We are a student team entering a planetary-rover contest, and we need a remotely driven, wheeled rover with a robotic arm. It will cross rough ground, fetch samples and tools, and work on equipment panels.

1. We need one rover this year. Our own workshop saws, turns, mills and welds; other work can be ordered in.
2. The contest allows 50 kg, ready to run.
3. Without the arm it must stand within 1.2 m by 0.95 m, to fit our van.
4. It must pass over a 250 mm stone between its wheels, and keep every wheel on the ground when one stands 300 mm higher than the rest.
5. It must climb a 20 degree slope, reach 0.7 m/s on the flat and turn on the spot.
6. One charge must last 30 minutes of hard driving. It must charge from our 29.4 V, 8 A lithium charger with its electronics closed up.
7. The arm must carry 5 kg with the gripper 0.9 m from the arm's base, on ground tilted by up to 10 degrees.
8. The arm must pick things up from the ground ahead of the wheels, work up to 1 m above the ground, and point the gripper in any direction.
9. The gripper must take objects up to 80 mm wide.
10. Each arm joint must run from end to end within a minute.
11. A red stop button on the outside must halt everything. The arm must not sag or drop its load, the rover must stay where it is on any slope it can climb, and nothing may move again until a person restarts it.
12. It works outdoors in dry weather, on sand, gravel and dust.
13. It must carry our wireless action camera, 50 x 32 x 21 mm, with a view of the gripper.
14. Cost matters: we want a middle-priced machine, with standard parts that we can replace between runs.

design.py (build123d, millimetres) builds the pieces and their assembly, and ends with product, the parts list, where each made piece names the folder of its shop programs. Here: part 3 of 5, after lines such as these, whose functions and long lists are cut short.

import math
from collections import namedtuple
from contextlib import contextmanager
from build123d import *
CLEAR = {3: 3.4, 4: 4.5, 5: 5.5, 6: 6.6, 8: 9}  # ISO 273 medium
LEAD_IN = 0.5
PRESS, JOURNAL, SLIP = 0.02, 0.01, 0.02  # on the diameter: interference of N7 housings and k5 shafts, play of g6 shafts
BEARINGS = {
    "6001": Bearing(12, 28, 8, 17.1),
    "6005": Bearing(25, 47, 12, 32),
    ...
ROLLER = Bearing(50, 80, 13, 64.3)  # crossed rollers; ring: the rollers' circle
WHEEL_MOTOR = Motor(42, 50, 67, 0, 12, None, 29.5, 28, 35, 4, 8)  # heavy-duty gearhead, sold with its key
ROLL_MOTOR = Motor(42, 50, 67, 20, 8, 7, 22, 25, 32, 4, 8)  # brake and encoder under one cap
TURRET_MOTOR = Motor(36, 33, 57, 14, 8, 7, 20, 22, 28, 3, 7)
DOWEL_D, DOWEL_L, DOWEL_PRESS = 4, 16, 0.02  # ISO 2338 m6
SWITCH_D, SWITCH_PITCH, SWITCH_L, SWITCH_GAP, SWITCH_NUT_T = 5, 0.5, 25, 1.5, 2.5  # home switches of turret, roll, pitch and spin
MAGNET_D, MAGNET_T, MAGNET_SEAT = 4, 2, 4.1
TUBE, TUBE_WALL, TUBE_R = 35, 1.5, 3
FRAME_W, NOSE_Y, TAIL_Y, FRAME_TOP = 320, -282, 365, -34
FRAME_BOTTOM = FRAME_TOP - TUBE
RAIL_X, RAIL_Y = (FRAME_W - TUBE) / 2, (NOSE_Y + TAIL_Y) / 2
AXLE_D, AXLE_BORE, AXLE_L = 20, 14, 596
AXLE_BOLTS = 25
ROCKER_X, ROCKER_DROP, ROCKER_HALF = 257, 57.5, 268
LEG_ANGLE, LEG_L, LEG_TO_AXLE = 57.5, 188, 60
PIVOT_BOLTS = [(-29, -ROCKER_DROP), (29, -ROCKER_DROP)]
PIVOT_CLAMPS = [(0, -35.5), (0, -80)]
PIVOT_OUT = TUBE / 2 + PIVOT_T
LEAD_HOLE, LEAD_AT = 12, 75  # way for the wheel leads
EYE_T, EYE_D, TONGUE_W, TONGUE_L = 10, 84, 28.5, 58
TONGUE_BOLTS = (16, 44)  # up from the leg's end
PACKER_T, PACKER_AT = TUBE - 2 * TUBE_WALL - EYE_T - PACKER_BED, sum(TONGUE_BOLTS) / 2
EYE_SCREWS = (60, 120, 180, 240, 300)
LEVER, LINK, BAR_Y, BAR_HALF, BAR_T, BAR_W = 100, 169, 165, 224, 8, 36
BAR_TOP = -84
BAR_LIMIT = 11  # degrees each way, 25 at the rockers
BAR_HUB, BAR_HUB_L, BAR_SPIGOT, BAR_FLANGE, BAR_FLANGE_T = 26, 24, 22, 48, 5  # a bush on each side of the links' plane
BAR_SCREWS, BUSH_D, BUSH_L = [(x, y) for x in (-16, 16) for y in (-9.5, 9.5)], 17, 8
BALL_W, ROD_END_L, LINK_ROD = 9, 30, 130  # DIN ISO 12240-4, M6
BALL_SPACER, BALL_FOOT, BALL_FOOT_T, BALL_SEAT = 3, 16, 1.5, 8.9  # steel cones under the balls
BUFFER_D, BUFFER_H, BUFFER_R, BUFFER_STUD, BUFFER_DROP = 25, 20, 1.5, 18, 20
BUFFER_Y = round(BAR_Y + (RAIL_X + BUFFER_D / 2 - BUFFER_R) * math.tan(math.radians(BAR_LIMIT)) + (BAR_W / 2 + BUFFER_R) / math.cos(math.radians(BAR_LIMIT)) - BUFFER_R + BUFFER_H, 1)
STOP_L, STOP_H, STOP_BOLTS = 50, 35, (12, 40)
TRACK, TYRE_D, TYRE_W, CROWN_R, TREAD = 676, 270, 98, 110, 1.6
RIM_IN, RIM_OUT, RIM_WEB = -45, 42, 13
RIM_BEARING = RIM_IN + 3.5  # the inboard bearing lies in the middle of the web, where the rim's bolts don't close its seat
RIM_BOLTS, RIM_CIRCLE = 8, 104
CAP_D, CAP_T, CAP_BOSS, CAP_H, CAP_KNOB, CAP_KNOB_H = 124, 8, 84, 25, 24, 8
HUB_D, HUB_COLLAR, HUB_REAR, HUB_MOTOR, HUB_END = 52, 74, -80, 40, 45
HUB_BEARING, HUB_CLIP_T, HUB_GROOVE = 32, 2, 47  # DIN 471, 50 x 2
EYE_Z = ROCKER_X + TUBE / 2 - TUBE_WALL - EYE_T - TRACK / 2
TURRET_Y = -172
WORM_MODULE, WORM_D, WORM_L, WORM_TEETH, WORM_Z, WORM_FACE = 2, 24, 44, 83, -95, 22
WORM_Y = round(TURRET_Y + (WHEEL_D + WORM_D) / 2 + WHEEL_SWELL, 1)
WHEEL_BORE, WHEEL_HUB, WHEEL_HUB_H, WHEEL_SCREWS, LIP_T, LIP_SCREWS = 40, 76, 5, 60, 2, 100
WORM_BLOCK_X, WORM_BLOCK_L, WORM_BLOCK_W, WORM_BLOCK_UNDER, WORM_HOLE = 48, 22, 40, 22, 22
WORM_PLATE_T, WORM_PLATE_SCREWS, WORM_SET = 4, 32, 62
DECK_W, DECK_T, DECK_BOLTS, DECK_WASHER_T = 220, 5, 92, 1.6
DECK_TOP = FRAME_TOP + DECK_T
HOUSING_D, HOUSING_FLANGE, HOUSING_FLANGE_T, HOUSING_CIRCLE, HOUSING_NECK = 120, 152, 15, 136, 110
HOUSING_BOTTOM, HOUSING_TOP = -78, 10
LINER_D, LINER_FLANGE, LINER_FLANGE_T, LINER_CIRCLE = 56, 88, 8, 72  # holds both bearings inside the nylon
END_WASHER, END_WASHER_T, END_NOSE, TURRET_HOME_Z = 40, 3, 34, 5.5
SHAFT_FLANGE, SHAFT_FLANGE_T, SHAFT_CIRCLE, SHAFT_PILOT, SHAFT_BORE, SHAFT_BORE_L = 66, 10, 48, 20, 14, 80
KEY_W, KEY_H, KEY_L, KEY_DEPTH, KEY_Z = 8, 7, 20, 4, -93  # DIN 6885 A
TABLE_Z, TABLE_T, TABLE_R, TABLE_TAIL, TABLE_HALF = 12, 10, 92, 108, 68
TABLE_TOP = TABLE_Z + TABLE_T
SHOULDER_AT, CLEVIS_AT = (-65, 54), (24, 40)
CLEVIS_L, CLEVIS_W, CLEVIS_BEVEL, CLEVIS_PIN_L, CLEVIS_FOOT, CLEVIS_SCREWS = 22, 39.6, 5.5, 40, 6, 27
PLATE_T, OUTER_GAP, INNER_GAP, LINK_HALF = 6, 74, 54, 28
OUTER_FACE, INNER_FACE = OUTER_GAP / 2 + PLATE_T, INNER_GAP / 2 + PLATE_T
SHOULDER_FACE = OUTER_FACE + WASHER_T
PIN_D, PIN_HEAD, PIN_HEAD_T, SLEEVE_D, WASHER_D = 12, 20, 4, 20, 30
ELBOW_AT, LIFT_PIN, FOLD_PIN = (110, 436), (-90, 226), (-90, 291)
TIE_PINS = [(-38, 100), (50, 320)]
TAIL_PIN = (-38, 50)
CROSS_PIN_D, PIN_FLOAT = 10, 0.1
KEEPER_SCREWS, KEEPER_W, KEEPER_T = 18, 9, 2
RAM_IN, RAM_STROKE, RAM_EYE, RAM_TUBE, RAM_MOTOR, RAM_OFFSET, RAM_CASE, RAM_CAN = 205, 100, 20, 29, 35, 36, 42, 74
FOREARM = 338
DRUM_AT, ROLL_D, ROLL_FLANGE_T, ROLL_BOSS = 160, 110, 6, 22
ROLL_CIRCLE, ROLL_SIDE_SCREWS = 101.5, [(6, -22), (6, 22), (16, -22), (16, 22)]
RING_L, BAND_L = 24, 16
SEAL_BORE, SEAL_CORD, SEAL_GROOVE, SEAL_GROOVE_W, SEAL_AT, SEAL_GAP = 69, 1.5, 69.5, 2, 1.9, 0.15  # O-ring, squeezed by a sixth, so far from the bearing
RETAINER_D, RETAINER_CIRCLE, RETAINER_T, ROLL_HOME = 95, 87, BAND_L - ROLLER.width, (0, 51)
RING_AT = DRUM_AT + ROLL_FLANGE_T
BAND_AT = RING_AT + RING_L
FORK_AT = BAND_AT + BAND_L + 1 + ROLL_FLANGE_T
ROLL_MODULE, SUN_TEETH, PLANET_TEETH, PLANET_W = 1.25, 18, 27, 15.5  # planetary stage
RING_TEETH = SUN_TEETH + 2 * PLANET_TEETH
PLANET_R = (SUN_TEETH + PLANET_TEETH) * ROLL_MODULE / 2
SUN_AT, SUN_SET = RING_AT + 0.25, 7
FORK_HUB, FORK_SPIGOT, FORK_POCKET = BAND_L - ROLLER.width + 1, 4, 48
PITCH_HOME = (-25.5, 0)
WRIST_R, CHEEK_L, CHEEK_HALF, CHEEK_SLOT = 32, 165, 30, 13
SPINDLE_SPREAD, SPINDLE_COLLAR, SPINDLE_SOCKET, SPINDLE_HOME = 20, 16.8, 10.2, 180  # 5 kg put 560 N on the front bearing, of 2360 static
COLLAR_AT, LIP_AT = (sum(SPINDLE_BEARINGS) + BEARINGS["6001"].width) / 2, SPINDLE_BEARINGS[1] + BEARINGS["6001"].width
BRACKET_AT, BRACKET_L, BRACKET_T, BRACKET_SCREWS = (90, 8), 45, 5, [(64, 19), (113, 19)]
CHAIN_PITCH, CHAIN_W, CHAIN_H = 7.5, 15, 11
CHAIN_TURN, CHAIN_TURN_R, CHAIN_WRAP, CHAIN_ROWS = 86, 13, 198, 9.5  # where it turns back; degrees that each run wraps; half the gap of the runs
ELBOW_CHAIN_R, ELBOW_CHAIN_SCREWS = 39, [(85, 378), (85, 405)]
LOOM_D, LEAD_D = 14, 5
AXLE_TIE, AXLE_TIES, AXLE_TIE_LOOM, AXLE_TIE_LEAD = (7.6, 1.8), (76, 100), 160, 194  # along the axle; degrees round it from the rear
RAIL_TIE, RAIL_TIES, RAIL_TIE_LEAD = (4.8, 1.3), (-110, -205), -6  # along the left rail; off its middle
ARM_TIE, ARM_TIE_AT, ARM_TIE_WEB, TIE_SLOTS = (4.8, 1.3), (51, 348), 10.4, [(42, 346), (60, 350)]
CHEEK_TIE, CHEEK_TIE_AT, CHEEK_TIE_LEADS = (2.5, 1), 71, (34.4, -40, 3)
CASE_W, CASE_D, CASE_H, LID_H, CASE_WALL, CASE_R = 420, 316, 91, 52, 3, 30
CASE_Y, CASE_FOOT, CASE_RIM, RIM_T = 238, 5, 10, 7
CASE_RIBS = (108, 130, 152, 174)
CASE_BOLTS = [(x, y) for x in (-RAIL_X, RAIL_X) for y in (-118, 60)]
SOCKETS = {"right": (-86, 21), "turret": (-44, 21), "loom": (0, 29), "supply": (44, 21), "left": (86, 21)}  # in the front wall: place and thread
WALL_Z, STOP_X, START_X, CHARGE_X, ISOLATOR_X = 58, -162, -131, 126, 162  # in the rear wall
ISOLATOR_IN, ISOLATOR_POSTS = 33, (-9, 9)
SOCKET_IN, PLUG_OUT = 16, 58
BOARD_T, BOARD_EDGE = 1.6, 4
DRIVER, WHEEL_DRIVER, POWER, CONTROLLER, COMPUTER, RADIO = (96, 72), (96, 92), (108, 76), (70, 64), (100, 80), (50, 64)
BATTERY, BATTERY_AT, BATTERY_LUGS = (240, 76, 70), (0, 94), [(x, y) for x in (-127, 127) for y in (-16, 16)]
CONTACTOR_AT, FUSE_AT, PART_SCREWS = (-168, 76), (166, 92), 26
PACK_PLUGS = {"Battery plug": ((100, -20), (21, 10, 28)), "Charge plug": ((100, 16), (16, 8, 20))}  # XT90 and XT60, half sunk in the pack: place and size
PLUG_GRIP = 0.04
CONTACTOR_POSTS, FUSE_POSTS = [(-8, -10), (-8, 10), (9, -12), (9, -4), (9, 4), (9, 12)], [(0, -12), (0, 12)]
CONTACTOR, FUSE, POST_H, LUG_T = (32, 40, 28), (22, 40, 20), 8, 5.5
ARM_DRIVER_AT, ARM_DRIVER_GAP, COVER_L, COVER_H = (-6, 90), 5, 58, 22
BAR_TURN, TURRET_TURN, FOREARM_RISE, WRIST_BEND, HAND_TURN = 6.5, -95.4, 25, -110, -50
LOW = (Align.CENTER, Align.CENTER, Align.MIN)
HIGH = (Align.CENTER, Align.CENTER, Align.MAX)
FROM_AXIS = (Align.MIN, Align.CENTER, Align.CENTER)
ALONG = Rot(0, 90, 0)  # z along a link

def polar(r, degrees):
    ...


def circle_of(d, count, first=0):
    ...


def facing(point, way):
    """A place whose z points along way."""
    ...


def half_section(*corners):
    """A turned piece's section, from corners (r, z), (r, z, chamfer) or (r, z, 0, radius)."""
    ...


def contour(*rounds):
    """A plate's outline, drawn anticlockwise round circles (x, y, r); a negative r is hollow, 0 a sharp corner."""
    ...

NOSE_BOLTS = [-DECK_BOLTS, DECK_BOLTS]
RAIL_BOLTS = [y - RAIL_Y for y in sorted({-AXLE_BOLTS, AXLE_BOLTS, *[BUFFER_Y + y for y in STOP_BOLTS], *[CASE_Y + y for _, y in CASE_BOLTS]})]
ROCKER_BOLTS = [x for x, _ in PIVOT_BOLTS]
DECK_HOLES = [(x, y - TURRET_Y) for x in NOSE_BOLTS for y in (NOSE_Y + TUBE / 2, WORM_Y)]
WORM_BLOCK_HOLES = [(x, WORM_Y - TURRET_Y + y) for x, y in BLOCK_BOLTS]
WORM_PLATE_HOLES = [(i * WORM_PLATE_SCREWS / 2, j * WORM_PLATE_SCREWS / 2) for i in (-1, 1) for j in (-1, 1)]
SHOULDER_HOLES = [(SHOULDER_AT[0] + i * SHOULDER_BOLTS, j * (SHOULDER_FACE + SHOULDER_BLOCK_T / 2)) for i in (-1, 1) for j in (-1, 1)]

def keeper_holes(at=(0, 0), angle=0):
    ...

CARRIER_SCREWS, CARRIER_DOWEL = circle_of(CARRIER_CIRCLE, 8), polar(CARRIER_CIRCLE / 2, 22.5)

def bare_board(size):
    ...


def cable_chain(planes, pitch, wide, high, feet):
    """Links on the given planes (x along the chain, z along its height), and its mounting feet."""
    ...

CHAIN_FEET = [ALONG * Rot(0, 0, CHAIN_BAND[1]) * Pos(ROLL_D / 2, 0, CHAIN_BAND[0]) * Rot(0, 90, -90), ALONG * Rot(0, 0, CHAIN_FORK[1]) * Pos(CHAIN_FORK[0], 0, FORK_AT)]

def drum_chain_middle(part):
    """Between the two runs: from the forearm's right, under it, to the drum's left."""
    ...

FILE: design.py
def drum_chain_path():
    """From the foot on the housing back to the turn, and on to the foot on the fork. The turn rolls round the forearm at half the fork's angle."""
    def frame(part):
        here = drum_chain_middle(part)
        along = (drum_chain_middle(part + 0.001) - here).normalized()
        return here, along, along.cross(Vector(0, -here.Y, -here.Z)).normalized()

    def run(row):
        frames = [(k / 16, *frame(k / 16)) for k in range(17)]
        return [here + across * row * max(CHAIN_ROWS, CHAIN_TURN_R - 16 * part) for part, here, _, across in frames]

    here, along, across = frame(0)
    turn = [here + across * x - along * y for x, y in [polar(CHAIN_TURN_R, angle) for angle in (135, 90, 45)]]
    return run(-1)[::-1] + turn + run(1)

def make_drum_chain():
    path, planes = Edge.make_spline(drum_chain_path()), []
    links = 2 * round(path.length / CHAIN_PITCH / 2)
    for k in range(links + 1):
        here, along = path @ (k / links), path % (k / links)
        planes.append(Plane(here, x_dir=along, z_dir=along.cross(Vector(0, here.Y, here.Z))))
    with BuildPart() as feet:
        with Locations(*CHAIN_FEET):
            with Locations((5, 0, 0)):
                Box(20, CHAIN_H - 1, 3, align=LOW)
            with Locations((0, 0, 3)):
                Hole(CLEAR[3] / 2, 3)
    return cable_chain(planes, CHAIN_PITCH, CHAIN_W, CHAIN_H, feet.part)


def make_elbow_chain():
    """On the left plate's outer face, round the elbow's pin; z = 0 on the plate."""
    step = math.degrees(CHAIN_PITCH / ELBOW_CHAIN_R)
    angles = [180 - k * step for k in range(16)][::-1]
    planes = [Plane((*polar(ELBOW_CHAIN_R, a), -CHAIN_W / 2), x_dir=(*polar(1, a + 90), 0), z_dir=(*polar(1, a), 0)) for a in angles]
    planes += [Plane((-ELBOW_CHAIN_R, -k * CHAIN_PITCH, -CHAIN_W / 2), x_dir=(0, -1, 0), z_dir=(-1, 0, 0)) for k in range(1, 10)]
    with BuildPart() as feet:
        with Locations(*[(x - ELBOW_AT[0], y - ELBOW_AT[1]) for x, y in ELBOW_CHAIN_SCREWS]):
            with Locations((-4, 0)):
                Box(18, 10, 2, align=HIGH)
            Hole(CLEAR[3] / 2)
    return cable_chain(planes, CHAIN_PITCH, CHAIN_W, CHAIN_H, feet.part)


def cable_tie(strap, head, *rounds):
    """Drawn tight round circles (x, y, r), its tail cut off; head is the place of its head, with x outward."""
    wide, thick = strap
    with BuildPart() as tie:
        extrude(contour(*[(x, y, r + thick) for x, y, r in rounds]), wide / 2, both=True)
        with Locations(head):
            Box(4 * thick, wide + 3, wide + 3, align=FROM_AXIS)
        extrude(contour(*rounds), wide, both=True, mode=Mode.SUBTRACT)
    return tie.part


AXLE_BUNDLE = [(*polar((AXLE_D + d) / 2, angle), d / 2) for d, angle in ((LOOM_D, AXLE_TIE_LOOM), (LEAD_D, AXLE_TIE_LEAD))]


def make_axle_tie():
    r = (AXLE_D - SLIP) / 2
    return cable_tie(AXLE_TIE, Pos(0, -r) * Rot(0, 0, -90), (0, 0, r), *AXLE_BUNDLE)


def make_rail_tie():
    corners = [(i * (TUBE / 2 - TUBE_R), j * (TUBE / 2 - TUBE_R), TUBE_R) for i, j in ((-1, 1), (-1, -1), (1, -1), (1, 1))]
    return cable_tie(RAIL_TIE, Pos(-TUBE / 2, 0) * Rot(0, 0, 180), *corners, (RAIL_TIE_LEAD, (TUBE + LEAD_D) / 2, LEAD_D / 2))


def make_arm_tie():
    """Through both slots of the left plate, whose inner face lies on y = 0."""
    loom = (0, PLATE_T + LOOM_D / 2, LOOM_D / 2)
    return cable_tie(ARM_TIE, Pos(0, PLATE_T + LOOM_D) * Rot(0, 0, 90), (-ARM_TIE_WEB / 2, 0, 0), (ARM_TIE_WEB / 2, 0, 0), loom)


def make_cheek_tie():
    """Through the left cheek's slot, round the camera's bracket and the servos' leads."""
    outer, inner, edge = -OUTER_FACE - BRACKET_T, CHEEK_SLOT / 2 - 1.5, BRACKET_SCREWS[0][1] + 6
    return cable_tie(CHEEK_TIE, Pos(BRACKET_SCREWS[0][1], outer) * Rot(0, 0, -90), (inner, -OUTER_GAP / 2, 0), (inner, outer, 0), (edge, outer, 0), CHEEK_TIE_LEADS)


def case_shell(levels, inside=0):
    """A rounded box through levels (z, how far its wall is drawn in)."""
    with BuildPart() as shell:
        for z, drawn in levels:
            with BuildSketch(Plane.XY.offset(z)):
                RectangleRounded(CASE_W - 2 * (drawn + inside), CASE_D - 2 * (drawn + inside), CASE_R - inside)
        loft(ruled=True)
    return shell.part


def side_panel(levels, depth, half, top):
    """The recess in each short side of the case, with sloping ends."""
    with BuildPart() as panel:
        extrude(Plane.YZ * contour((half + 12, -1, 0), (half - 10, top - 10, 10), (10 - half, top - 10, 10), (-half - 12, -1, 0)), CASE_W, both=True)
        add(case_shell(levels, depth), mode=Mode.SUBTRACT)
        split(bisect_by=Plane.XY)
    return panel.part


HINGE_Y = -CASE_D / 2 - CASE_RIM - 7
LATCH_W = 34


def make_case_base():
    with BuildPart() as case:
        add(case_shell([(0, 8), (33, 0), (CASE_H, 0)]))
        fillet(case.edges().group_by(Axis.Z)[0], 4)
        add(side_panel([(0, 8), (33, 0)], 4, 104, 30), mode=Mode.SUBTRACT)
        add(case_shell([(CASE_H - RIM_T, -CASE_RIM), (CASE_H, -CASE_RIM)]))
        for x in [side * rib for side in (-1, 1) for rib in CASE_RIBS]:  # ribs, which are the hinge's knuckles
            extrude(Plane.YZ.offset(x) * contour((HINGE_Y, CASE_H, 6), (-CASE_D / 2 - 8, 42, 3), (-CASE_D / 2 + 1, 34, 0), (-CASE_D / 2 + 1, CASE_H - 1, 0), (HINGE_Y + 7, CASE_H - 1, 0)), 2, both=True)
        for y in (-LATCH_W / 2 - 3, LATCH_W / 2 + 3):  # guards beside the latches
            for side in (1, -1):
                extrude(Plane((0, y, 0), x_dir=(side, 0, 0), z_dir=(0, -side, 0)) * contour((CASE_W / 2 - 1, 36, 0), (CASE_W / 2 + 20, 54, 3), (CASE_W / 2 + 23, CASE_H, 0), (CASE_W / 2 - 1, CASE_H, 0)), 2.5, both=True)
        add(case_shell([(CASE_WALL, 13), (29, 6), (34, 0), (CASE_H, 0)], CASE_WALL), mode=Mode.SUBTRACT)
        with Locations(facing((0, HINGE_Y, CASE_H), (1, 0, 0))):
            Hole(1.96)
        with Locations(*CASE_BOLTS):
            Hole(CLEAR[6] / 2)
        for x, side, d in [*[(x, -1, d + 0.2) for x, d in SOCKETS.values()], (STOP_X, 1, 22.3), (START_X, 1, 16.2), (CHARGE_X, 1, 21.2), (ISOLATOR_X, 1, 22.3)]:
            with Locations(facing((x, side * CASE_D / 2, WALL_Z), (0, side, 0))):
                Hole(d / 2, 2 * CASE_WALL)
    return case.part


def make_case_lid():
    with BuildPart() as lid:
        add(case_shell([(0, 0), (LID_H, 6)]))
        fillet(lid.edges().group_by(Axis.Z)[-1], 10)
        add(side_panel([(0, 0), (LID_H, 6)], 1.2, 98, 34), mode=Mode.SUBTRACT)
        add(case_shell([(0, -CASE_RIM), (RIM_T, -CASE_RIM)]))
        for x in [side * (rib - 4.3) for side in (-1, 1) for rib in CASE_RIBS]:
            extrude(Plane.YZ.offset(x) * contour((HINGE_Y, 0, 6), (HINGE_Y + 7, 1, 0), (-CASE_D / 2 + 8, 1, 0), (-CASE_D / 2 + 8, LID_H - 7, 0), (-CASE_D / 2 - 6, LID_H - 20, 4)), 2, both=True)
        with Locations(*[(side * (CASE_W / 2 + 3), y, 0) for side in (-1, 1) for y in (-LATCH_W / 2 - 3, LATCH_W / 2 + 3)]):
            Box(40, 5, 20, align=LOW)  # guards beside the latches
        with Locations((0, 0, LID_H)):
            with GridLocations(0, 90, 1, 3):
                Box(CASE_W - 90, 24, 5)  # stacking ribs
        room = case_shell([(0, 0), (LID_H - CASE_WALL - 6, 5.3), (LID_H - CASE_WALL, 11)], CASE_WALL)
        add(room, mode=Mode.SUBTRACT)
        with Locations(facing((0, HINGE_Y, 0), (1, 0, 0))):
            Hole(2.1)
    return lid.part


def make_case_latch():
    with BuildPart() as latch:  # x outward from the wall, y up from the seam
        extrude(contour((2, -RIM_T - 5, 0), (12, -RIM_T - 9, 0), (12, -42, 0), (19, -42, 0), (22, -10, 3), (20, 16, 4), (2, RIM_T + 9, 0), (2, RIM_T, 0),
                        (CASE_RIM + 0.5, RIM_T, 0), (CASE_RIM + 0.5, -RIM_T, 0), (2, -RIM_T, 0)), LATCH_W / 2, both=True)
    return latch.part


def make_panel_socket(d):
    """Sealed circular connector; the wall's outer face is z = 0."""
    r = d / 2
    with BuildPart() as socket:
        revolve(half_section((0, -SOCKET_IN), (r - 2, -SOCKET_IN), (r - 2, -11), (r, -11, 0.5), (r, 0), (r + 3.5, 0), (r + 3.5, 3, 0.5), (r, 3), (r, 13, 0.5), (0, 13)), Axis.Z)
    return socket.part


def make_cable_plug(d):
    r = d / 2
    with BuildPart() as plug:  # with its coupling nut and cable gland
        revolve(half_section((0, 13), (r, 13), (r, 4, 0.5), (r + 4, 4, 1), (r + 4, 22, 1), (r, 22), (r, 42), (r - 1, 42), (r - 1, PLUG_OUT, 0, 3), (0, PLUG_OUT)), Axis.Z)
    return plug.part


def make_socket_cap(d=21):
    r = d / 2
    with BuildPart() as cap:
        revolve(half_section((0, 13), (r, 13), (r, 4, 0.5), (r + 3, 4, 0.5), (r + 3, 15, 1), (0, 15)), Axis.Z)
    return cap.part


def make_panel_nut(d, wall=3, high=6):
    with BuildPart() as nut:
        with BuildSketch():
            RegularPolygon(d / 2 + wall, 6, major_radius=False)
            Circle(d / 2, mode=Mode.SUBTRACT)
        extrude(amount=high)
    return nut.part


def make_stop_button():  # 22 mm, IEC 60947-5-5
    with BuildPart() as button:
        revolve(half_section((0, -47), (9.5, -47), (9.5, -14), (11, -14), (11, 0), (14.7, 0), (14.7, 11, 1), (9, 11), (9, 20), (20, 20, 1), (20, 39, 0, 12), (0, 39)), Axis.Z)
    return button.part


def make_start_button():  # 16 mm, flush
    with BuildPart() as button:
        revolve(half_section((0, -33), (5, -33), (5, -26), (7, -26), (7, -15), (8, -15), (8, 0), (9, 0), (9, 2, 1), (6, 2), (6, 2.3), (0, 2.3)), Axis.Z)
    return button.part


def make_isolator():
    with BuildPart() as switch:  # fitted from inside, through a 22 mm hole
        revolve(half_section((0, -ISOLATOR_IN), (17, -ISOLATOR_IN, 2), (17, -CASE_WALL), (11, -CASE_WALL), (11, 12, 1), (0, 12)), Axis.Z)
        with BuildSketch(Plane.XY.offset(12)):
            SlotOverall(18, 6)  # key
        extrude(amount=18)
        with Locations(*[(x, 0, -ISOLATOR_IN) for x in ISOLATOR_POSTS]):
            Cylinder(3, POST_H, align=HIGH)
    return switch.part


def module(size, parts):
    """A bought board with its parts (x, y, length, width, height)."""
    with BuildPart() as board:
        add(bare_board(size))
        for x, y, *box in parts:
            with Locations((x, y, BOARD_T)):
                Box(*box, align=LOW)
    return board.part


def make_computer():
    fins = [(x, 8, 1.6, 40, 26) for x in range(-27, 28, 6)]
    return module(COMPUTER, [(0, 8, 70, 45, 9), *fins, (-24, -31, 16, 18, 14), (-4, -31, 14, 18, 15), (14, -31, 14, 18, 15), (32, -33, 9, 14, 11)])


def make_controller():
    return module(CONTROLLER, [(0, 0, 20, 20, 1.6), (0, -27, 50, 5, 9), (0, 27, 50, 5, 9), (31, 0, 8, 9, 4), (-29, 0, 10, 16, 9)])


def make_radio():
    return module(RADIO, [(0, 6, 34, 32, 5), (0, -23, 16, 18, 13), (0, 27, 30, 6, 2)])


def lugged(size, lugs, posts):
    """A bought unit with screw lugs and terminal posts."""
    with BuildPart() as unit:
        Box(*size, align=LOW)
        fillet(unit.edges().filter_by(Axis.Z) + unit.edges().group_by(Axis.Z)[-1], 3)
        with Locations(*lugs):
            Box(16, 16, LUG_T, align=LOW)
            Hole(CLEAR[4] / 2)
        for x, y in posts:
            with Locations((x, y, size[2])):
                Cylinder(3, POST_H, align=LOW)
    return unit.part


def make_battery():
    with BuildPart() as pack:
        add(lugged(BATTERY, BATTERY_LUGS, []))
        for at, (long, wide, high) in PACK_PLUGS.values():
            with Locations((*at, BATTERY[2])):
                Box(long, wide - PLUG_GRIP, high, mode=Mode.SUBTRACT)
    return pack.part


def make_pack_plug(name):
    with BuildPart() as plug:
        Box(*PACK_PLUGS[name][1])
        chamfer(plug.edges().group_by(Axis.Z)[0], LEAD_IN)
    return plug.part


def make_contactor():
    return lugged(CONTACTOR, [(0, -PART_SCREWS), (0, PART_SCREWS)], CONTACTOR_POSTS)


def make_fuse():
    return lugged(FUSE, [(0, -PART_SCREWS), (0, PART_SCREWS)], FUSE_POSTS)


# ---------------------------------------------------------------- the pose

SIDES = {"left": 1, "right": -1}
UP, DOWN = (0, 0, 1), (0, 0, -1)
FLIP = Rot(180, 0, 0)
BALL_Z = BAR_TOP - BAR_T - BALL_SPACER - BALL_W / 2
KNEE = Pos(ROCKER_HALF, -ROCKER_DROP) * Rot(0, 0, -LEG_ANGLE)


def outboard(side):
    """x along the rover, y up, z out to that side."""
    return Plane((0, 0, 0), x_dir=(0, side, 0), z_dir=(side, 0, 0)).location


def rocker_angle(side, bar_turn=BAR_TURN):
    """Nose down, as its link sets it."""
    x, y = polar(BAR_HALF, bar_turn)
    y = BAR_Y + side * y
    need = ((BAR_HALF - x) ** 2 + LEVER**2 + y**2 + BALL_Z**2 - LINK**2) / (2 * LEVER)
    return math.degrees(math.asin(need / math.hypot(y, BALL_Z)) - math.atan2(-BALL_Z, y))


def rocker_place(side):
    return Rot(rocker_angle(side), 0, 0) * outboard(side) * Pos(0, 0, ROCKER_X)


def wheel_place(side, end):
    """x up the leg, z outboard; end is 1 along the rocker's x."""
    x, y, _ = (KNEE * Pos(LEG_L + LEG_TO_AXLE, 0)).position
    return rocker_place(side) * Pos(end * x, y, TRACK / 2 - ROCKER_X) * Rot(0, 0, 90 + end * (90 - LEG_ANGLE))


def chassis_place():
    front, rear, right = [wheel_place(side, end).position for side, end in ((1, -1), (1, 1), (-1, -1))]
    up = (rear - front).cross(right - front).normalized()
    turn = Location((0, 0, 0), up.cross(Vector(UP)), up.get_angle(Vector(UP)))
    return Pos(0, 0, (TYRE_D / 2 - CROWN_R) * math.sqrt(1 - up.X**2) + CROWN_R - front.dot(up)) * turn


CHASSIS = chassis_place()
BAR = CHASSIS * Pos(0, BAR_Y, BAR_TOP) * Rot(0, 0, BAR_TURN)
DECK = CHASSIS * Pos(0, TURRET_Y)
WORM = CHASSIS * Pos(0, WORM_Y, WORM_Z)
TURRET = DECK * Rot(0, 0, TURRET_TURN)
SHOULDER = TURRET * Pos(SHOULDER_AT[0], 0, SHOULDER_AT[1]) * Rot(90, 0, 0)
ELBOW = SHOULDER * Pos(*ELBOW_AT) * Rot(0, 0, FOREARM_RISE)
ROLL = ELBOW * ALONG
FORK = ELBOW * Pos(FOREARM, 0)
WRIST = FORK * Rot(0, 0, WRIST_BEND)
TOOL = WRIST * ALONG
HAND = WRIST * Rot(HAND_TURN, 0, 0)
CASE = CHASSIS * Pos(0, CASE_Y, FRAME_TOP + CASE_FOOT)
ARM_DRIVER = SHOULDER * Pos(*ARM_DRIVER_AT, OUTER_FACE + ARM_DRIVER_GAP)
TURRET_SWITCH = DECK * facing((0, SHAFT_FLANGE / 2 + SWITCH_GAP, TURRET_HOME_Z), (0, 1, 0))
ROLL_SWITCH = ROLL * Pos(*ROLL_HOME, BAND_AT + BAND_L + SWITCH_GAP)
PITCH_SWITCH = FORK * Pos(*PITCH_HOME, OUTER_GAP / 2 - SWITCH_GAP) * FLIP
SPIN_SWITCH = TOOL * facing((0, -SPINDLE_COLLAR / 2 - SWITCH_GAP, COLLAR_AT), (0, -1, 0))


# ---------------------------------------------------------------- bookkeeping

AT, BODIES, STEPS, JOINS, JOINTS, LOOPS, COUPLES, DRIVES, STOPS, CABLES = {}, {"frame": []}, [[]], [], [], [], [], [], [], []
TYRES, RAMS = {}, {}


def point(place, *at):
    return [round(value, 3) for value in (place * Pos(*at or (0, 0, 0))).position]


def way(place, along=UP):
    return [round(value, 6) for value in (place * Pos(*along)).position - place.position]


def pattern(place, spots, z=0):
    return [place * Pos(x, y, z) for x, y in spots]


def copy_of(piece, body, place):
    AT.setdefault(piece, []).append(place)
    BODIES.setdefault(body, []).append(f"{piece}-{len(AT[piece])}")
    return BODIES[body][-1]


def put(piece, body, *places, come=UP, travel=40):
    """Copies of a piece, each coming from a side of its own place."""
    names = []
    for place in places:
        names.append(copy_of(piece, body, place))
        if len(names) > 1 and STEPS[-1][-1]["from"] == way(place, come):
            STEPS[-1][-1]["put"].append(names[-1])
        else:
            STEPS[-1].append({"put": names[-1:], "from": way(place, come), "travel": travel})
    return names if len(names) > 1 else names[0]


def unit(place, *parts, come=UP, travel=40):
    """The parts of one bought unit: (piece, body) or (piece, body, its place on the first)."""
    names = [copy_of(piece, body, place * (shift[0] if shift else Pos())) for piece, body, *shift in parts]
    STEPS[-1].append({"put": names, "from": way(place, come), "travel": travel})
    return names


def lay(piece, body, place, how):
    STEPS[-1].append({"put": [copy_of(piece, body, place)], "in_place": how})
    return BODIES[body][-1]


def screws(kind, d, length, body, *places):
    return put(f"{kind} screw M{d}x{length}", body, *places, travel=length + 4)


def nuts(d, body, *places):
    return put(f"Lock nut M{d}", body, *places, travel=2 * d + 4)


def bearing(size, inner, outer, place, come=UP, travel=30, pressed=None):
    """pressed: the copy whose bore holds the outer ring."""
    rings = unit(place, (f"Bearing {size} inner ring", inner), (f"Bearing {size} outer ring", outer), come=come, travel=travel)
    if pressed:
        JOINS.append([rings[1], pressed, "press"])
    return rings


def gearmotor(name, fixed, turning, place, turn=0, travel=60, more=()):
    return unit(place, (f"{name} motor", fixed), (f"{name} motor shaft", turning, Rot(0, 0, turn)), *more, come=DOWN, travel=travel)[:2]


@contextmanager
def built_aside(name, *moves):
    """A group that is built on the bench; moves lead from its place outward."""
    STEPS.append([])
    yield
    steps = STEPS.pop()
    STEPS[-1].append({"group": name, "steps": steps})
    STEPS[-1].append({"put": [f"@{name}"], "path": [way(place, along) for place, along in moves]})


def hinge(name, on, moves, place, limits=None, **words):
    JOINTS.append({"name": name, "type": "hinge", "on": on, "moves": moves, "at": point(place), "axis": way(place), **words})
    if limits:
        JOINTS[-1]["range"] = list(limits)


def drive(joint, by, rated, peak, speed, **words):
    DRIVES.append({"joint": joint, "by": by, "rated": rated, "peak": peak, "speed": speed, **words})


def magnet(body, place, seat):
    """Glued in at place, whose z points out of its hole; a home switch finds it."""
    JOINS.append([put("Magnet", body, place * Pos(0, 0, -MAGNET_T), travel=10), seat, "glue"])


def home_switch(body, place, seat, travel):
    """Screwed in to its gap, and locked by its nut on the face that lies seat behind its own."""
    put("Home switch", body, place, travel=travel)
    put("Switch nut", body, place * Pos(0, 0, seat), travel=SWITCH_L + 5 - seat)


# ---------------------------------------------------------------- frame, rockers and wheels


def fit_sleeves(piece, body, tube, spots):
    put(piece, body, *[tube * Pos(x, 0, TUBE_WALL - TUBE / 2) for x in spots])


def fit_frame():
    middle = CHASSIS * Pos(0, 0, FRAME_TOP - TUBE / 2)
    right, left = middle * Pos(-RAIL_X, RAIL_Y) * Rot(0, 0, 90), middle * Pos(RAIL_X, RAIL_Y) * Rot(0, 0, 90) * FLIP
    nose, worm, cross = middle * Pos(0, NOSE_Y + TUBE / 2) * Rot(0, 0, 180), middle * Pos(0, WORM_Y), middle * Pos(0, BAR_Y)
    rails = [put("Side rail", "frame", right)]
    beams = [put("Nose beam", "frame", nose), put("Tail beam", "frame", middle * Pos(0, TAIL_Y - TUBE / 2)), put("Worm beam", "frame", worm), put("Bar beam", "frame", cross)]
    rails.append(put("Side rail", "frame", left, come=(0, 1, 0)))
    JOINS.extend([rail, beam, "weld"] for rail in rails for beam in beams)
    for tube, spots in ((right, RAIL_BOLTS), (left, RAIL_BOLTS), (nose, NOSE_BOLTS), (worm, NOSE_BOLTS)):
        fit_sleeves("Crush sleeve", "frame", tube, spots)
    fit_sleeves("Post sleeve", "frame", cross, [0])
    blocks = [CHASSIS * outboard(side) * Pos(0, 0, FRAME_W / 2 - TUBE) for side in SIDES.values()]
    with built_aside("axle", (CHASSIS, (0, 0, 30))):  # it lines its blocks up before their screws are tightened
        put("Rocker axle", "frame", CHASSIS * outboard(1))
        put("Axle block", "frame", *blocks, travel=AXLE_L / 2 - RAIL_X + TUBE)
    screws("Button", 6, 45, "frame", *pattern(CHASSIS * FLIP, [(i * RAIL_X, j * AXLE_BOLTS) for i in (-1, 1) for j in (-1, 1)], -FRAME_BOTTOM))
    screws("Set", 6, 10, "frame", *pattern(CHASSIS, [(-RAIL_X, 0), (RAIL_X, 0)], AXLE_D / 2 + 10))
    put("Axle sleeve", "frame", *[block * Pos(0, 0, TUBE) for block in blocks], travel=150)

    under = CHASSIS * Pos(0, BAR_Y, FRAME_BOTTOM) * FLIP
    screws("Button", 8, 90, "frame", CHASSIS * Pos(0, BAR_Y, FRAME_TOP))
    put("Bar post", "frame", under)
    with built_aside("bar", (CHASSIS, (0, 0, -70))):
        bar = put("Differential bar", "bar", BAR * Pos(0, 0, -BAR_T))
        hub = put("Bar hub", "bar", BAR, come=DOWN)
        screws("Cap", 5, 12, "bar", *[spot * FLIP for spot in pattern(BAR, BAR_SCREWS, -BAR_T - BAR_FLANGE_T)])
        JOINS.extend([sleeve, hub, "press"] for sleeve in put("Bar bush", "bar", BAR, BAR * Pos(0, 0, -BAR_HUB_L) * FLIP))
    end = under * Pos(0, 0, FRAME_BOTTOM - BAR_TOP + BAR_HUB_L + 1.2)
    put("Large washer M8x24", "frame", end)
    nuts(8, "frame", end * Pos(0, 0, 2))
    stops, buffers = pattern(CHASSIS, [(side * RAIL_X, BUFFER_Y) for side in SIDES.values()], FRAME_BOTTOM), []
    for place, hand in zip(stops, SIDES):
        with built_aside(f"{hand} stop", (place, (0, 0, -50))):
            put("Stop block", "frame", place)
            buffers.append(put("Buffer", "frame", place * facing((0, 0, -BUFFER_DROP), (0, -1, 0))))
        screws("Button", 6, 45, "frame", *pattern(place, [(0, y) for y in STOP_BOLTS], TUBE))
    hinge("differential", "frame", "bar", BAR, (-BAR_LIMIT - BAR_TURN, BAR_LIMIT - BAR_TURN), holds_by="posed")
    STOPS.extend({"joint": "differential", "at": side * BAR_LIMIT - BAR_TURN, "between": [bar, buffer]} for side, buffer in zip(SIDES.values(), buffers))


def fit_wheel(name, rocker, place):
    wide = BEARINGS["6810"].width
    with built_aside(name, (place, (-TONGUE_L - 10, 0, 0))):
        tube = put("Axle tube", rocker, place)
        put("Axle eye", rocker, place * Pos(0, 0, EYE_Z), come=DOWN)
        screws("Cap", 4, 20, rocker, *[place * facing((*polar(EYE_D / 2, angle), EYE_Z + EYE_T / 2), (*polar(1, angle), 0)) for angle in EYE_SCREWS])
        motor = gearmotor("Wheel", rocker, name, place * Pos(0, 0, HUB_MOTOR), travel=150)
        screws("Countersunk", 4, 12, rocker, *pattern(place, circle_of(WHEEL_MOTOR.circle, 4, 45), HUB_END))
        first = bearing("6810", rocker, name, place * Pos(0, 0, RIM_BEARING), travel=110)
    screws("Button", 6, 25, rocker, *pattern(place, [(LEG_TO_AXLE + up, 0) for up in TONGUE_BOLTS], EYE_Z + EYE_T + TUBE_WALL))
    JOINS.append([first[1], put("Inner rim", name, place, travel=110), "press"])
    TYRES[name] = put("Tyre", name, place, travel=120)
    second = bearing("6810", rocker, name, place * Pos(0, 0, HUB_BEARING), pressed=put("Outer rim", name, place, travel=70))
    JOINS.extend([rings[0], tube, "press"] for rings in (first, second))
    put("Circlip 50", rocker, place * Pos(0, 0, HUB_BEARING + wide))
    cap = put("Hub cap", name, place * Pos(0, 0, RIM_OUT))
    JOINS.append([put("Hub plug", name, place * Pos(0, 0, RIM_OUT + CAP_H + CAP_KNOB_H)), cap, "glue"])
    screws("Cap", 5, 90, name, *pattern(place, circle_of(RIM_CIRCLE, RIM_BOLTS, 22.5), RIM_OUT + CAP_T))
    hinge(name, rocker, name, place)
    JOINTS[-1]["axis"] = way(CHASSIS, (1, 0, 0))
    drive(name, motor, 15, 22, 360)


def fit_rocker(hand, side):
    body, place = f"{hand} rocker", CHASSIS * rocker_place(side)
    wide = BEARINGS["6204"].width
    with built_aside(body, (place, (0, 0, 80))):
        tube = put("Rocker tube", body, place * Pos(0, -ROCKER_DROP))
        for piece, end in (("Right-hand leg", 1), ("Left-hand leg", -1)):
            leg = put(piece, body, place * Rot(0, 90 - 90 * end, 0) * KNEE * Pos(LEG_L / 2, 0), come=(1, 0, 0))
            packer = put("Leg packer", body, CHASSIS * wheel_place(side, end) * Pos(LEG_TO_AXLE + PACKER_AT, 0, EYE_Z), come=(-1, 0, 0), travel=70)
            JOINS.extend([[leg, tube, "weld"], [packer, leg, "glue"]])
        holes = [place * Pos(x, -ROCKER_DROP, -TUBE / 2) * FLIP for x in (-LEAD_AT, LEAD_AT)]
        JOINS.extend([grommet, tube, "snap"] for grommet in put("Grommet", body, *holes, travel=15))
        fit_sleeves("Crush sleeve", body, place * Pos(0, -ROCKER_DROP), ROCKER_BOLTS)
        inner = put("Inner pivot plate", body, place * Pos(0, 0, -PIVOT_OUT), come=DOWN)
        put("Pivot drum", body, place * Pos(0, 0, -TUBE / 2))
        outer = put("Outer pivot plate", body, place * Pos(0, 0, TUBE / 2))
        bearing("6204", "frame", body, place * Pos(0, 0, -PIVOT_OUT), DOWN, pressed=inner)
        bearing("6204", "frame", body, place * Pos(0, 0, PIVOT_OUT - wide), pressed=outer)
        screws("Hexagon", 6, 50, body, *pattern(place, PIVOT_BOLTS, PIVOT_OUT))
        screws("Cap", 5, 50, body, *pattern(place, PIVOT_CLAMPS, PIVOT_OUT))
    put("Circlip 20", "frame", place * Pos(0, 0, PIVOT_OUT))
    hinge(body, "frame", body, place)
    for end in (-1, 1):
        fit_wheel(f"{hand} {'rear' if end == side else 'front'} wheel", body, CHASSIS * wheel_place(side, end))

    link = f"{hand} link"
    balls = [place * Pos(0, -LEVER, -PIVOT_OUT - BALL_SPACER - BALL_W / 2) * FLIP, BAR * Pos(side * BAR_HALF, 0, BALL_Z - BAR_TOP) * FLIP]
    along = (balls[1].position - balls[0].position).normalized()
    for ball, owner in zip(balls, (body, "bar")):
        put("Ball spacer", owner, ball * Pos(0, 0, -BALL_W / 2 - BALL_SPACER), travel=10)
    with built_aside(link, (CHASSIS, (0, 0, -60))):
        put("Link rod", link, facing(balls[0].position + along * (LINK + LINK_ROD) / 2, along))
        for ball, owner, to in zip(balls, (body, "bar"), (along, -along)):
            pin = Vector(way(ball))
            eye = Plane(ball.position, x_dir=to, z_dir=pin - to * pin.dot(to)).location
            put("Thin nut M6", link, eye * Pos(ROD_END_L, 0) * ALONG, come=DOWN, travel=15)
            unit(eye, ("Rod end", link), ("Rod end ball", owner, eye.inverse() * ball), come=(-1, 0, 0), travel=15)
    for ball, owner in zip(balls, (body, "bar")):
        screws("Cap", 6, 20, owner, ball * Pos(0, 0, BALL_W / 2))
    JOINTS.append({"name": link, "type": "ball", "on": body, "moves": link, "at": point(balls[0]), "axis": [round(value, 6) for value in along]})
    LOOPS.append({"between": [link, "bar"], "type": "ball", "at": point(balls[1]), "axis": way(balls[1])})

# ---------------------------------------------------------------- turret and arm


def fit_turret():
    wide = BEARINGS["6005"].width
    put("Worm sleeve", "frame", *pattern(DECK, WORM_BLOCK_HOLES, FRAME_BOTTOM + TUBE_WALL), travel=55)
    put("Deck", "frame", DECK * Pos(0, 0, FRAME_TOP))
    screws("Button", 6, 50, "frame", *[spot * FLIP for spot in pattern(DECK, DECK_HOLES, FRAME_BOTTOM)])
    put("Large washer M6x18", "frame", *pattern(DECK, DECK_HOLES, DECK_TOP))
    nuts(6, "frame", *pattern(DECK, DECK_HOLES, DECK_TOP + DECK_WASHER_T))
    put("Turret housing", "frame", DECK, travel=80)
    above = pattern(DECK, circle_of(HOUSING_CIRCLE, 6), DECK_TOP + HOUSING_FLANGE_T)
    below = [spot * FLIP for spot in pattern(DECK, circle_of(HOUSING_CIRCLE, 6), FRAME_TOP)]
    put("Washer M6", "frame", *above, *below, travel=10)
    screws("Cap", 6, 35, "frame", *[spot * Pos(0, 0, DECK_WASHER_T) for spot in above])
    nuts(6, "frame", *[spot * Pos(0, 0, DECK_WASHER_T) for spot in below])
    with built_aside("turret bearings", (DECK, (0, 0, 100))):
        liner = put("Turret liner", "frame", DECK)
        lower = bearing("6005", "turret", "frame", DECK * Pos(0, 0, HOUSING_BOTTOM), DOWN, pressed=liner)
        put("Turret spacer", "turret", TURRET * Pos(0, 0, HOUSING_BOTTOM + wide), travel=80)
        upper = bearing("6005", "turret", "frame", DECK * Pos(0, 0, -wide), pressed=liner)
    screws("Countersunk", 6, 25, "frame", *pattern(DECK, circle_of(LINER_CIRCLE, 6)))
    with built_aside("turret shaft", (TURRET, (0, 0, 130))):
        shaft = put("Turret shaft", "turret", TURRET)
        magnet("turret", TURRET * facing((-SHAFT_FLANGE / 2, 0, TURRET_HOME_Z), (-1, 0, 0)), shaft)
    JOINS.extend([rings[0], shaft, "press"] for rings in (lower, upper))
    home_switch("frame", TURRET_SWITCH, (HOUSING_NECK - SHAFT_FLANGE) / 2 - SWITCH_GAP, 30)
    put("Shim ring", "turret", TURRET * Pos(0, 0, HOUSING_BOTTOM - 1), come=DOWN)
    put("Key", "turret", TURRET * Pos(BEARINGS["6005"].bore / 2 - KEY_DEPTH, 0, KEY_Z) * ALONG, travel=10)
    top, bottom = WORM_Z + WORM_FACE / 2, TURRET * Pos(0, 0, WORM_Z - WORM_FACE / 2) * FLIP
    with built_aside("worm wheel", (TURRET, (0, 0, -40))):
        wheel = put("Worm wheel", "turret", TURRET * Pos(0, 0, WORM_Z))
        JOINS.append([shaft, put("Worm wheel hub", "turret", TURRET * Pos(0, 0, top)), "press"])
        screws("Countersunk", 5, 16, "turret", *pattern(TURRET, circle_of(WHEEL_SCREWS, 6, 30), top + WHEEL_HUB_H))
        put("Upper wheel lip", "turret", TURRET * Pos(0, 0, top))
        screws("Button", 4, 12, "turret", *pattern(TURRET, circle_of(LIP_SCREWS, 3, 60), top + LIP_T))
    put("Lower wheel lip", "turret", bottom)
    put("Turret end washer", "turret", bottom)
    screws("Hexagon", 8, 20, "turret", bottom * Pos(0, 0, LIP_T + END_WASHER_T))  # clamps hub, shim, inner rings and spacer against the shaft's shoulder

    axis = WORM * outboard(1)
    turn = 180 + WORM_TEETH * (TURRET_TURN - 90) % 360
    plate = axis * Pos(0, 0, WORM_BLOCK_X + WORM_BLOCK_L)
    with built_aside("worm drive", (CHASSIS, (0, 14, 0)), (CHASSIS, (0, 0, -60))):
        worm = put("Worm", "worm", axis * Rot(0, 0, turn))
        for side in SIDES.values():
            block = WORM * outboard(side) * Pos(0, 0, WORM_BLOCK_X)
            rings = bearing("6902", "worm", "frame", block)
            JOINS.extend([[rings[0], worm, "press"], [rings[1], put("Worm block", "frame", block), "press"]])
        with built_aside("turret motor", (plate, (0, 0, 30))):
            put("Worm motor plate", "frame", plate)
            motor = gearmotor("Turret", "frame", "worm", plate * Pos(0, 0, WORM_PLATE_T) * FLIP * Rot(0, 0, 45), -45 - turn)
            screws("Countersunk", 3, 10, "frame", *pattern(plate * FLIP, circle_of(TURRET_MOTOR.circle, 4)))
        screws("Cap", 3, 10, "frame", *pattern(plate, WORM_PLATE_HOLES, WORM_PLATE_T))
        put("Set screw M4x4", "worm", axis * Rot(0, 0, turn) * facing((TURRET_MOTOR.flat - TURRET_MOTOR.shaft / 2 + 4, 0, WORM_SET), (1, 0, 0)), travel=25)
    # The worm spaces its own blocks. They are slid into the mesh against a 0.4 feeler on the flank, and their screws are tightened last.
    put("Washer M6", "frame", *pattern(DECK, WORM_BLOCK_HOLES, DECK_TOP), travel=10)
    screws("Button", 6, 50, "frame", *pattern(DECK, WORM_BLOCK_HOLES, DECK_TOP + DECK_WASHER_T))
    hinge("turret", "frame", "turret", TURRET, (-170, 170))
    hinge("worm", "frame", "worm", axis)
    COUPLES.append({"follows": "worm", "drive": "turret", "ratio": WORM_TEETH, "between": [worm, wheel]})
    drive("turret", motor, 32, 45, 8)  # the mesh is greased; run dry, at 20% efficiency, the motor still gives 33 N m

    with built_aside("turntable", (TURRET, (0, 0, 30))):
        put("Turntable", "turret", TURRET * Pos(0, 0, TABLE_Z))
        for turn in (0, 180):
            block = SHOULDER * Rot(0, turn, 0) * Pos(0, 0, SHOULDER_FACE)
            bearing("6001", "upper arm", "turret", block, DOWN, pressed=put("Shoulder block", "turret", block, come=(0, 1, 0)))
        screws("Countersunk", 6, 20, "turret", *[spot * FLIP for spot in pattern(TURRET, SHOULDER_HOLES, TABLE_Z)])
    screws("Countersunk", 6, 20, "turret", *pattern(TURRET, circle_of(SHAFT_CIRCLE, 6, 30), TABLE_TOP))
    put("Actuator clevis", "turret", TURRET * Pos(CLEVIS_AT[0], 0, TABLE_TOP))
    screws("Button", 6, 16, "turret", *pattern(TURRET, [(CLEVIS_AT[0], y) for y in (-CLEVIS_SCREWS, CLEVIS_SCREWS)], TABLE_TOP + CLEVIS_FOOT))


def fit_pin(pin, body, place, face):
    """A joint's pin from the right, and its cap and screw from the left."""
    put(pin, body, place * Pos(0, 0, face), travel=2 * face + 10)
    put("Pin cap", body, place * Pos(0, 0, -face) * FLIP)
    screws("Countersunk", 6, 16, body, place * Pos(0, 0, -face - PIN_HEAD_T - 1) * FLIP)


def from_above(piece, body, place, z):
    """A pair of rings, slid in beside a link's plates."""
    put(piece, body, *[place * Rot(0, turn, 0) * Pos(0, 0, z) for turn in (0, 180)], come=(0, 1, 0), travel=60)


def retain(body, place, spots, face, angle=0):
    """A keeper over one end of each pin; face is signed."""
    for spot in pattern(place, spots, face):
        keeper = spot * Rot(0, 0, angle) * (Pos() if face > 0 else FLIP)
        put("Pin keeper", body, keeper, travel=10)
        screws("Button", 3, 8, body, *pattern(keeper, keeper_holes(), KEEPER_T))


def fit_actuator(name, on, moves, foot, head):
    along = head.position - foot.position
    place = Plane(foot.position, x_dir=along, z_dir=way(foot)).location
    parts = unit(place, ("Actuator", f"{name} case"), ("Actuator rod", f"{name} rod", Pos(along.length, 0)), travel=80)
    hinge(f"{name} foot", on, f"{name} case", place)
    JOINTS.append({"name": name, "type": "slide", "on": f"{name} case", "moves": f"{name} rod", "at": point(place), "axis": way(place, (1, 0, 0)),
                   "range": [round(RAM_IN - along.length, 1), round(RAM_IN + RAM_STROKE - along.length, 1)]})
    LOOPS.append({"between": [f"{name} rod", moves], "at": point(head), "axis": way(head)})
    RAMS[name] = place
    return parts


LIFT_FOOT = SHOULDER * Pos(CLEVIS_AT[0] - SHOULDER_AT[0], CLEVIS_AT[1] - SHOULDER_AT[1])


def fit_upper_arm():
    body, pins, eyes = "upper arm", TIE_PINS, (LIFT_PIN, FOLD_PIN)
    with built_aside(body, (SHOULDER, (0, 80, 0))):
        put("Upper arm plate", body, SHOULDER * Pos(0, 0, -OUTER_FACE))
        put("Long cross pin", body, *pattern(SHOULDER, pins, -OUTER_GAP / 2))
        screws("Button", 6, 16, body, *[spot * FLIP for spot in pattern(SHOULDER, pins, -OUTER_FACE)])
        retain(body, SHOULDER, eyes, -OUTER_FACE, 90)
        put("Long actuator pin", body, *pattern(SHOULDER, eyes, PIN_FLOAT - OUTER_FACE))
        put("Long eye spacer", body, *pattern(SHOULDER, eyes, -OUTER_GAP / 2), travel=90)
        # 2500 N on a lever that changes over the stroke give 148 to 225 N m at the shoulder and 60 to 157 at the elbow.
        # Each is rated at its shortest lever, and may draw a quarter more for moments.
        drive("shoulder", fit_actuator("lift", "turret", body, LIFT_FOOT, SHOULDER * Pos(*LIFT_PIN)), 148, 185, 5.6)
        drive("elbow", fit_actuator("fold", body, "forearm", SHOULDER * Pos(*FOLD_PIN), ELBOW * Pos(*TAIL_PIN)), 60, 75, 8)
        put("Long eye spacer", body, *[spot * FLIP for spot in pattern(SHOULDER, eyes, OUTER_GAP / 2)], come=DOWN)
        put("Shoulder sleeve", body, SHOULDER * Pos(0, 0, -OUTER_GAP / 2))
        put("Upper arm plate", body, SHOULDER * Pos(0, 0, OUTER_GAP / 2))
        screws("Button", 6, 16, body, *pattern(SHOULDER, pins, OUTER_FACE))
        retain(body, SHOULDER, eyes, OUTER_FACE, 90)
    put("Joint washer", body, *[SHOULDER * turn * Pos(0, 0, -SHOULDER_FACE) for turn in (Pos(), FLIP)], come=(-1, 0, 0), travel=60)
    fit_pin("Shoulder pin", body, SHOULDER, SHOULDER_FACE + BEARINGS["6001"].width)
    end = LIFT_FOOT * Pos(0, 0, CLEVIS_W / 2 - CLEVIS_PIN_L)
    put("Shoulder screw", "turret", end, travel=60)
    put("Washer M8", "turret", end * FLIP)
    nuts(8, "turret", end * FLIP * Pos(0, 0, 1.6))
    hinge("shoulder", "turret", body, SHOULDER, (-65, 4))


def side_screws(body, place, spots, face, length=12):
    for side in (1, -1):
        screws("Button", 4, length, body, *[spot if side > 0 else spot * FLIP for spot in pattern(place, spots, side * face)])


def fit_drum():
    """The forearm's planetary stage: the ring stands still, the sun is on the motor, the carrier turns the wrist fork."""
    body, flange = "forearm", ROLL * Pos(0, 0, DRUM_AT)
    put("Roll flange", body, flange * Rot(0, 180, 0))
    motor = gearmotor("Roll", body, "sun", flange)
    screws("Countersunk", 4, 12, body, *pattern(flange, circle_of(ROLL_MOTOR.circle, 4, 45), ROLL_FLANGE_T))
    sun = put("Sun gear", "sun", ROLL * Pos(0, 0, SUN_AT))
    screws("Set", 4, 5, "sun", ROLL * facing((ROLL_MOTOR.flat - ROLL_MOTOR.shaft / 2 + 5, 0, SUN_AT + SUN_SET), (1, 0, 0)))
    ring = put("Ring gear", body, ROLL * Pos(0, 0, RING_AT))
    planets = pattern(ROLL, circle_of(2 * PLANET_R, 3), SUN_AT)
    for k, place in enumerate(planets, 1):
        planet = put("Planet gear", f"planet {k}", place)
        hinge(f"planet {k}", "fork", f"planet {k}", place)
        COUPLES.append({"follows": f"planet {k}", "drive": "forearm roll", "ratio": -RING_TEETH / PLANET_TEETH, "between": [planet, ring], "planet": True})
    band, floor = ROLL * Pos(0, 0, BAND_AT), ROLL * Pos(0, 0, FORK_AT - FORK_HUB)
    with built_aside("carrier", (ROLL, (0, 0, 40))):
        carrier = put("Planet carrier", "fork", band)
        JOINS.extend([pin, carrier, "press"] for pin in put("Dowel 6x20", "fork", *pattern(band, circle_of(2 * PLANET_R, 3), -21), come=DOWN))
        JOINS.append([put("Dowel 4x16", "fork", floor * Pos(*CARRIER_DOWEL, -DOWEL_L)), carrier, "press"])
        magnet(body, band * Pos(*ROLL_HOME, BAND_L), put("Roll housing", body, band))
        unit(band, ("Roller bearing inner ring", "fork"), ("Roller bearing outer ring", body))
        put("Roll retainer", body, band * Pos(0, 0, ROLLER.width))
        screws("Countersunk", 3, 10, body, *pattern(band, circle_of(RETAINER_CIRCLE, 8, 22.5), BAND_L))
        with built_aside("fork flange", (ROLL, (0, 0, 20))):
            put("Fork flange", "fork", ROLL * Pos(0, 0, FORK_AT))
            put("Roll seal", "fork", band * Pos(0, 0, ROLLER.width + SEAL_AT), come=DOWN, travel=15)  # greased, like the gears
        screws("Cap", 4, 16, "fork", *pattern(floor, CARRIER_SCREWS))
        home_switch("fork", ROLL_SWITCH, FORK_AT - BAND_AT - BAND_L - SWITCH_GAP, 15)
    screws("Cap", 4, 35, body, *[spot * FLIP for spot in pattern(flange, circle_of(ROLL_CIRCLE, 6))])
    hinge("forearm roll", body, "fork", ROLL, (-150, 150))
    hinge("sun", body, "sun", ROLL)
    COUPLES.append({"follows": "sun", "drive": "forearm roll", "ratio": 1 + RING_TEETH / SUN_TEETH, "between": [sun, planet], "planet": True})
    drive("forearm roll", motor, 23, 35, 72, brake=True)


def fit_bearing_plates(pieces, inner, body, place, end):
    """Both plates of a link, with their bearings and the sleeve between these."""
    for piece, z, come in zip(pieces, (-INNER_FACE, INNER_GAP / 2), (DOWN, UP)):
        if come == UP:
            put("Joint sleeve", inner, place * Pos(0, 0, -INNER_GAP / 2))
        spot = place * Pos(0, 0, z)
        bearing("6901", inner, body, spot, come, pressed=put(piece, body, spot, come=(end, 0, 0)))


def fit_forearm():
    body, tail = "forearm", ELBOW * Pos(*TAIL_PIN)
    with built_aside(body, (ELBOW, (120, 0, 0))):
        fit_drum()
        fit_bearing_plates(["Forearm plate"] * 2, "upper arm", body, ELBOW, -1)
        side_screws(body, ELBOW, [(DRUM_AT - back, y) for back, y in ROLL_SIDE_SCREWS], INNER_FACE)
    from_above("Joint washer", "upper arm", ELBOW, INNER_FACE)
    fit_pin("Joint pin", "upper arm", ELBOW, OUTER_FACE)
    from_above("Short eye spacer", body, tail, -INNER_GAP / 2)
    retain(body, ELBOW, [TAIL_PIN], -INNER_FACE)
    put("Short actuator pin", body, tail * Pos(0, 0, PIN_FLOAT - INNER_FACE), travel=80)
    retain(body, ELBOW, [TAIL_PIN], INNER_FACE)
    hinge("elbow", "upper arm", body, ELBOW, (-88, 19.5))
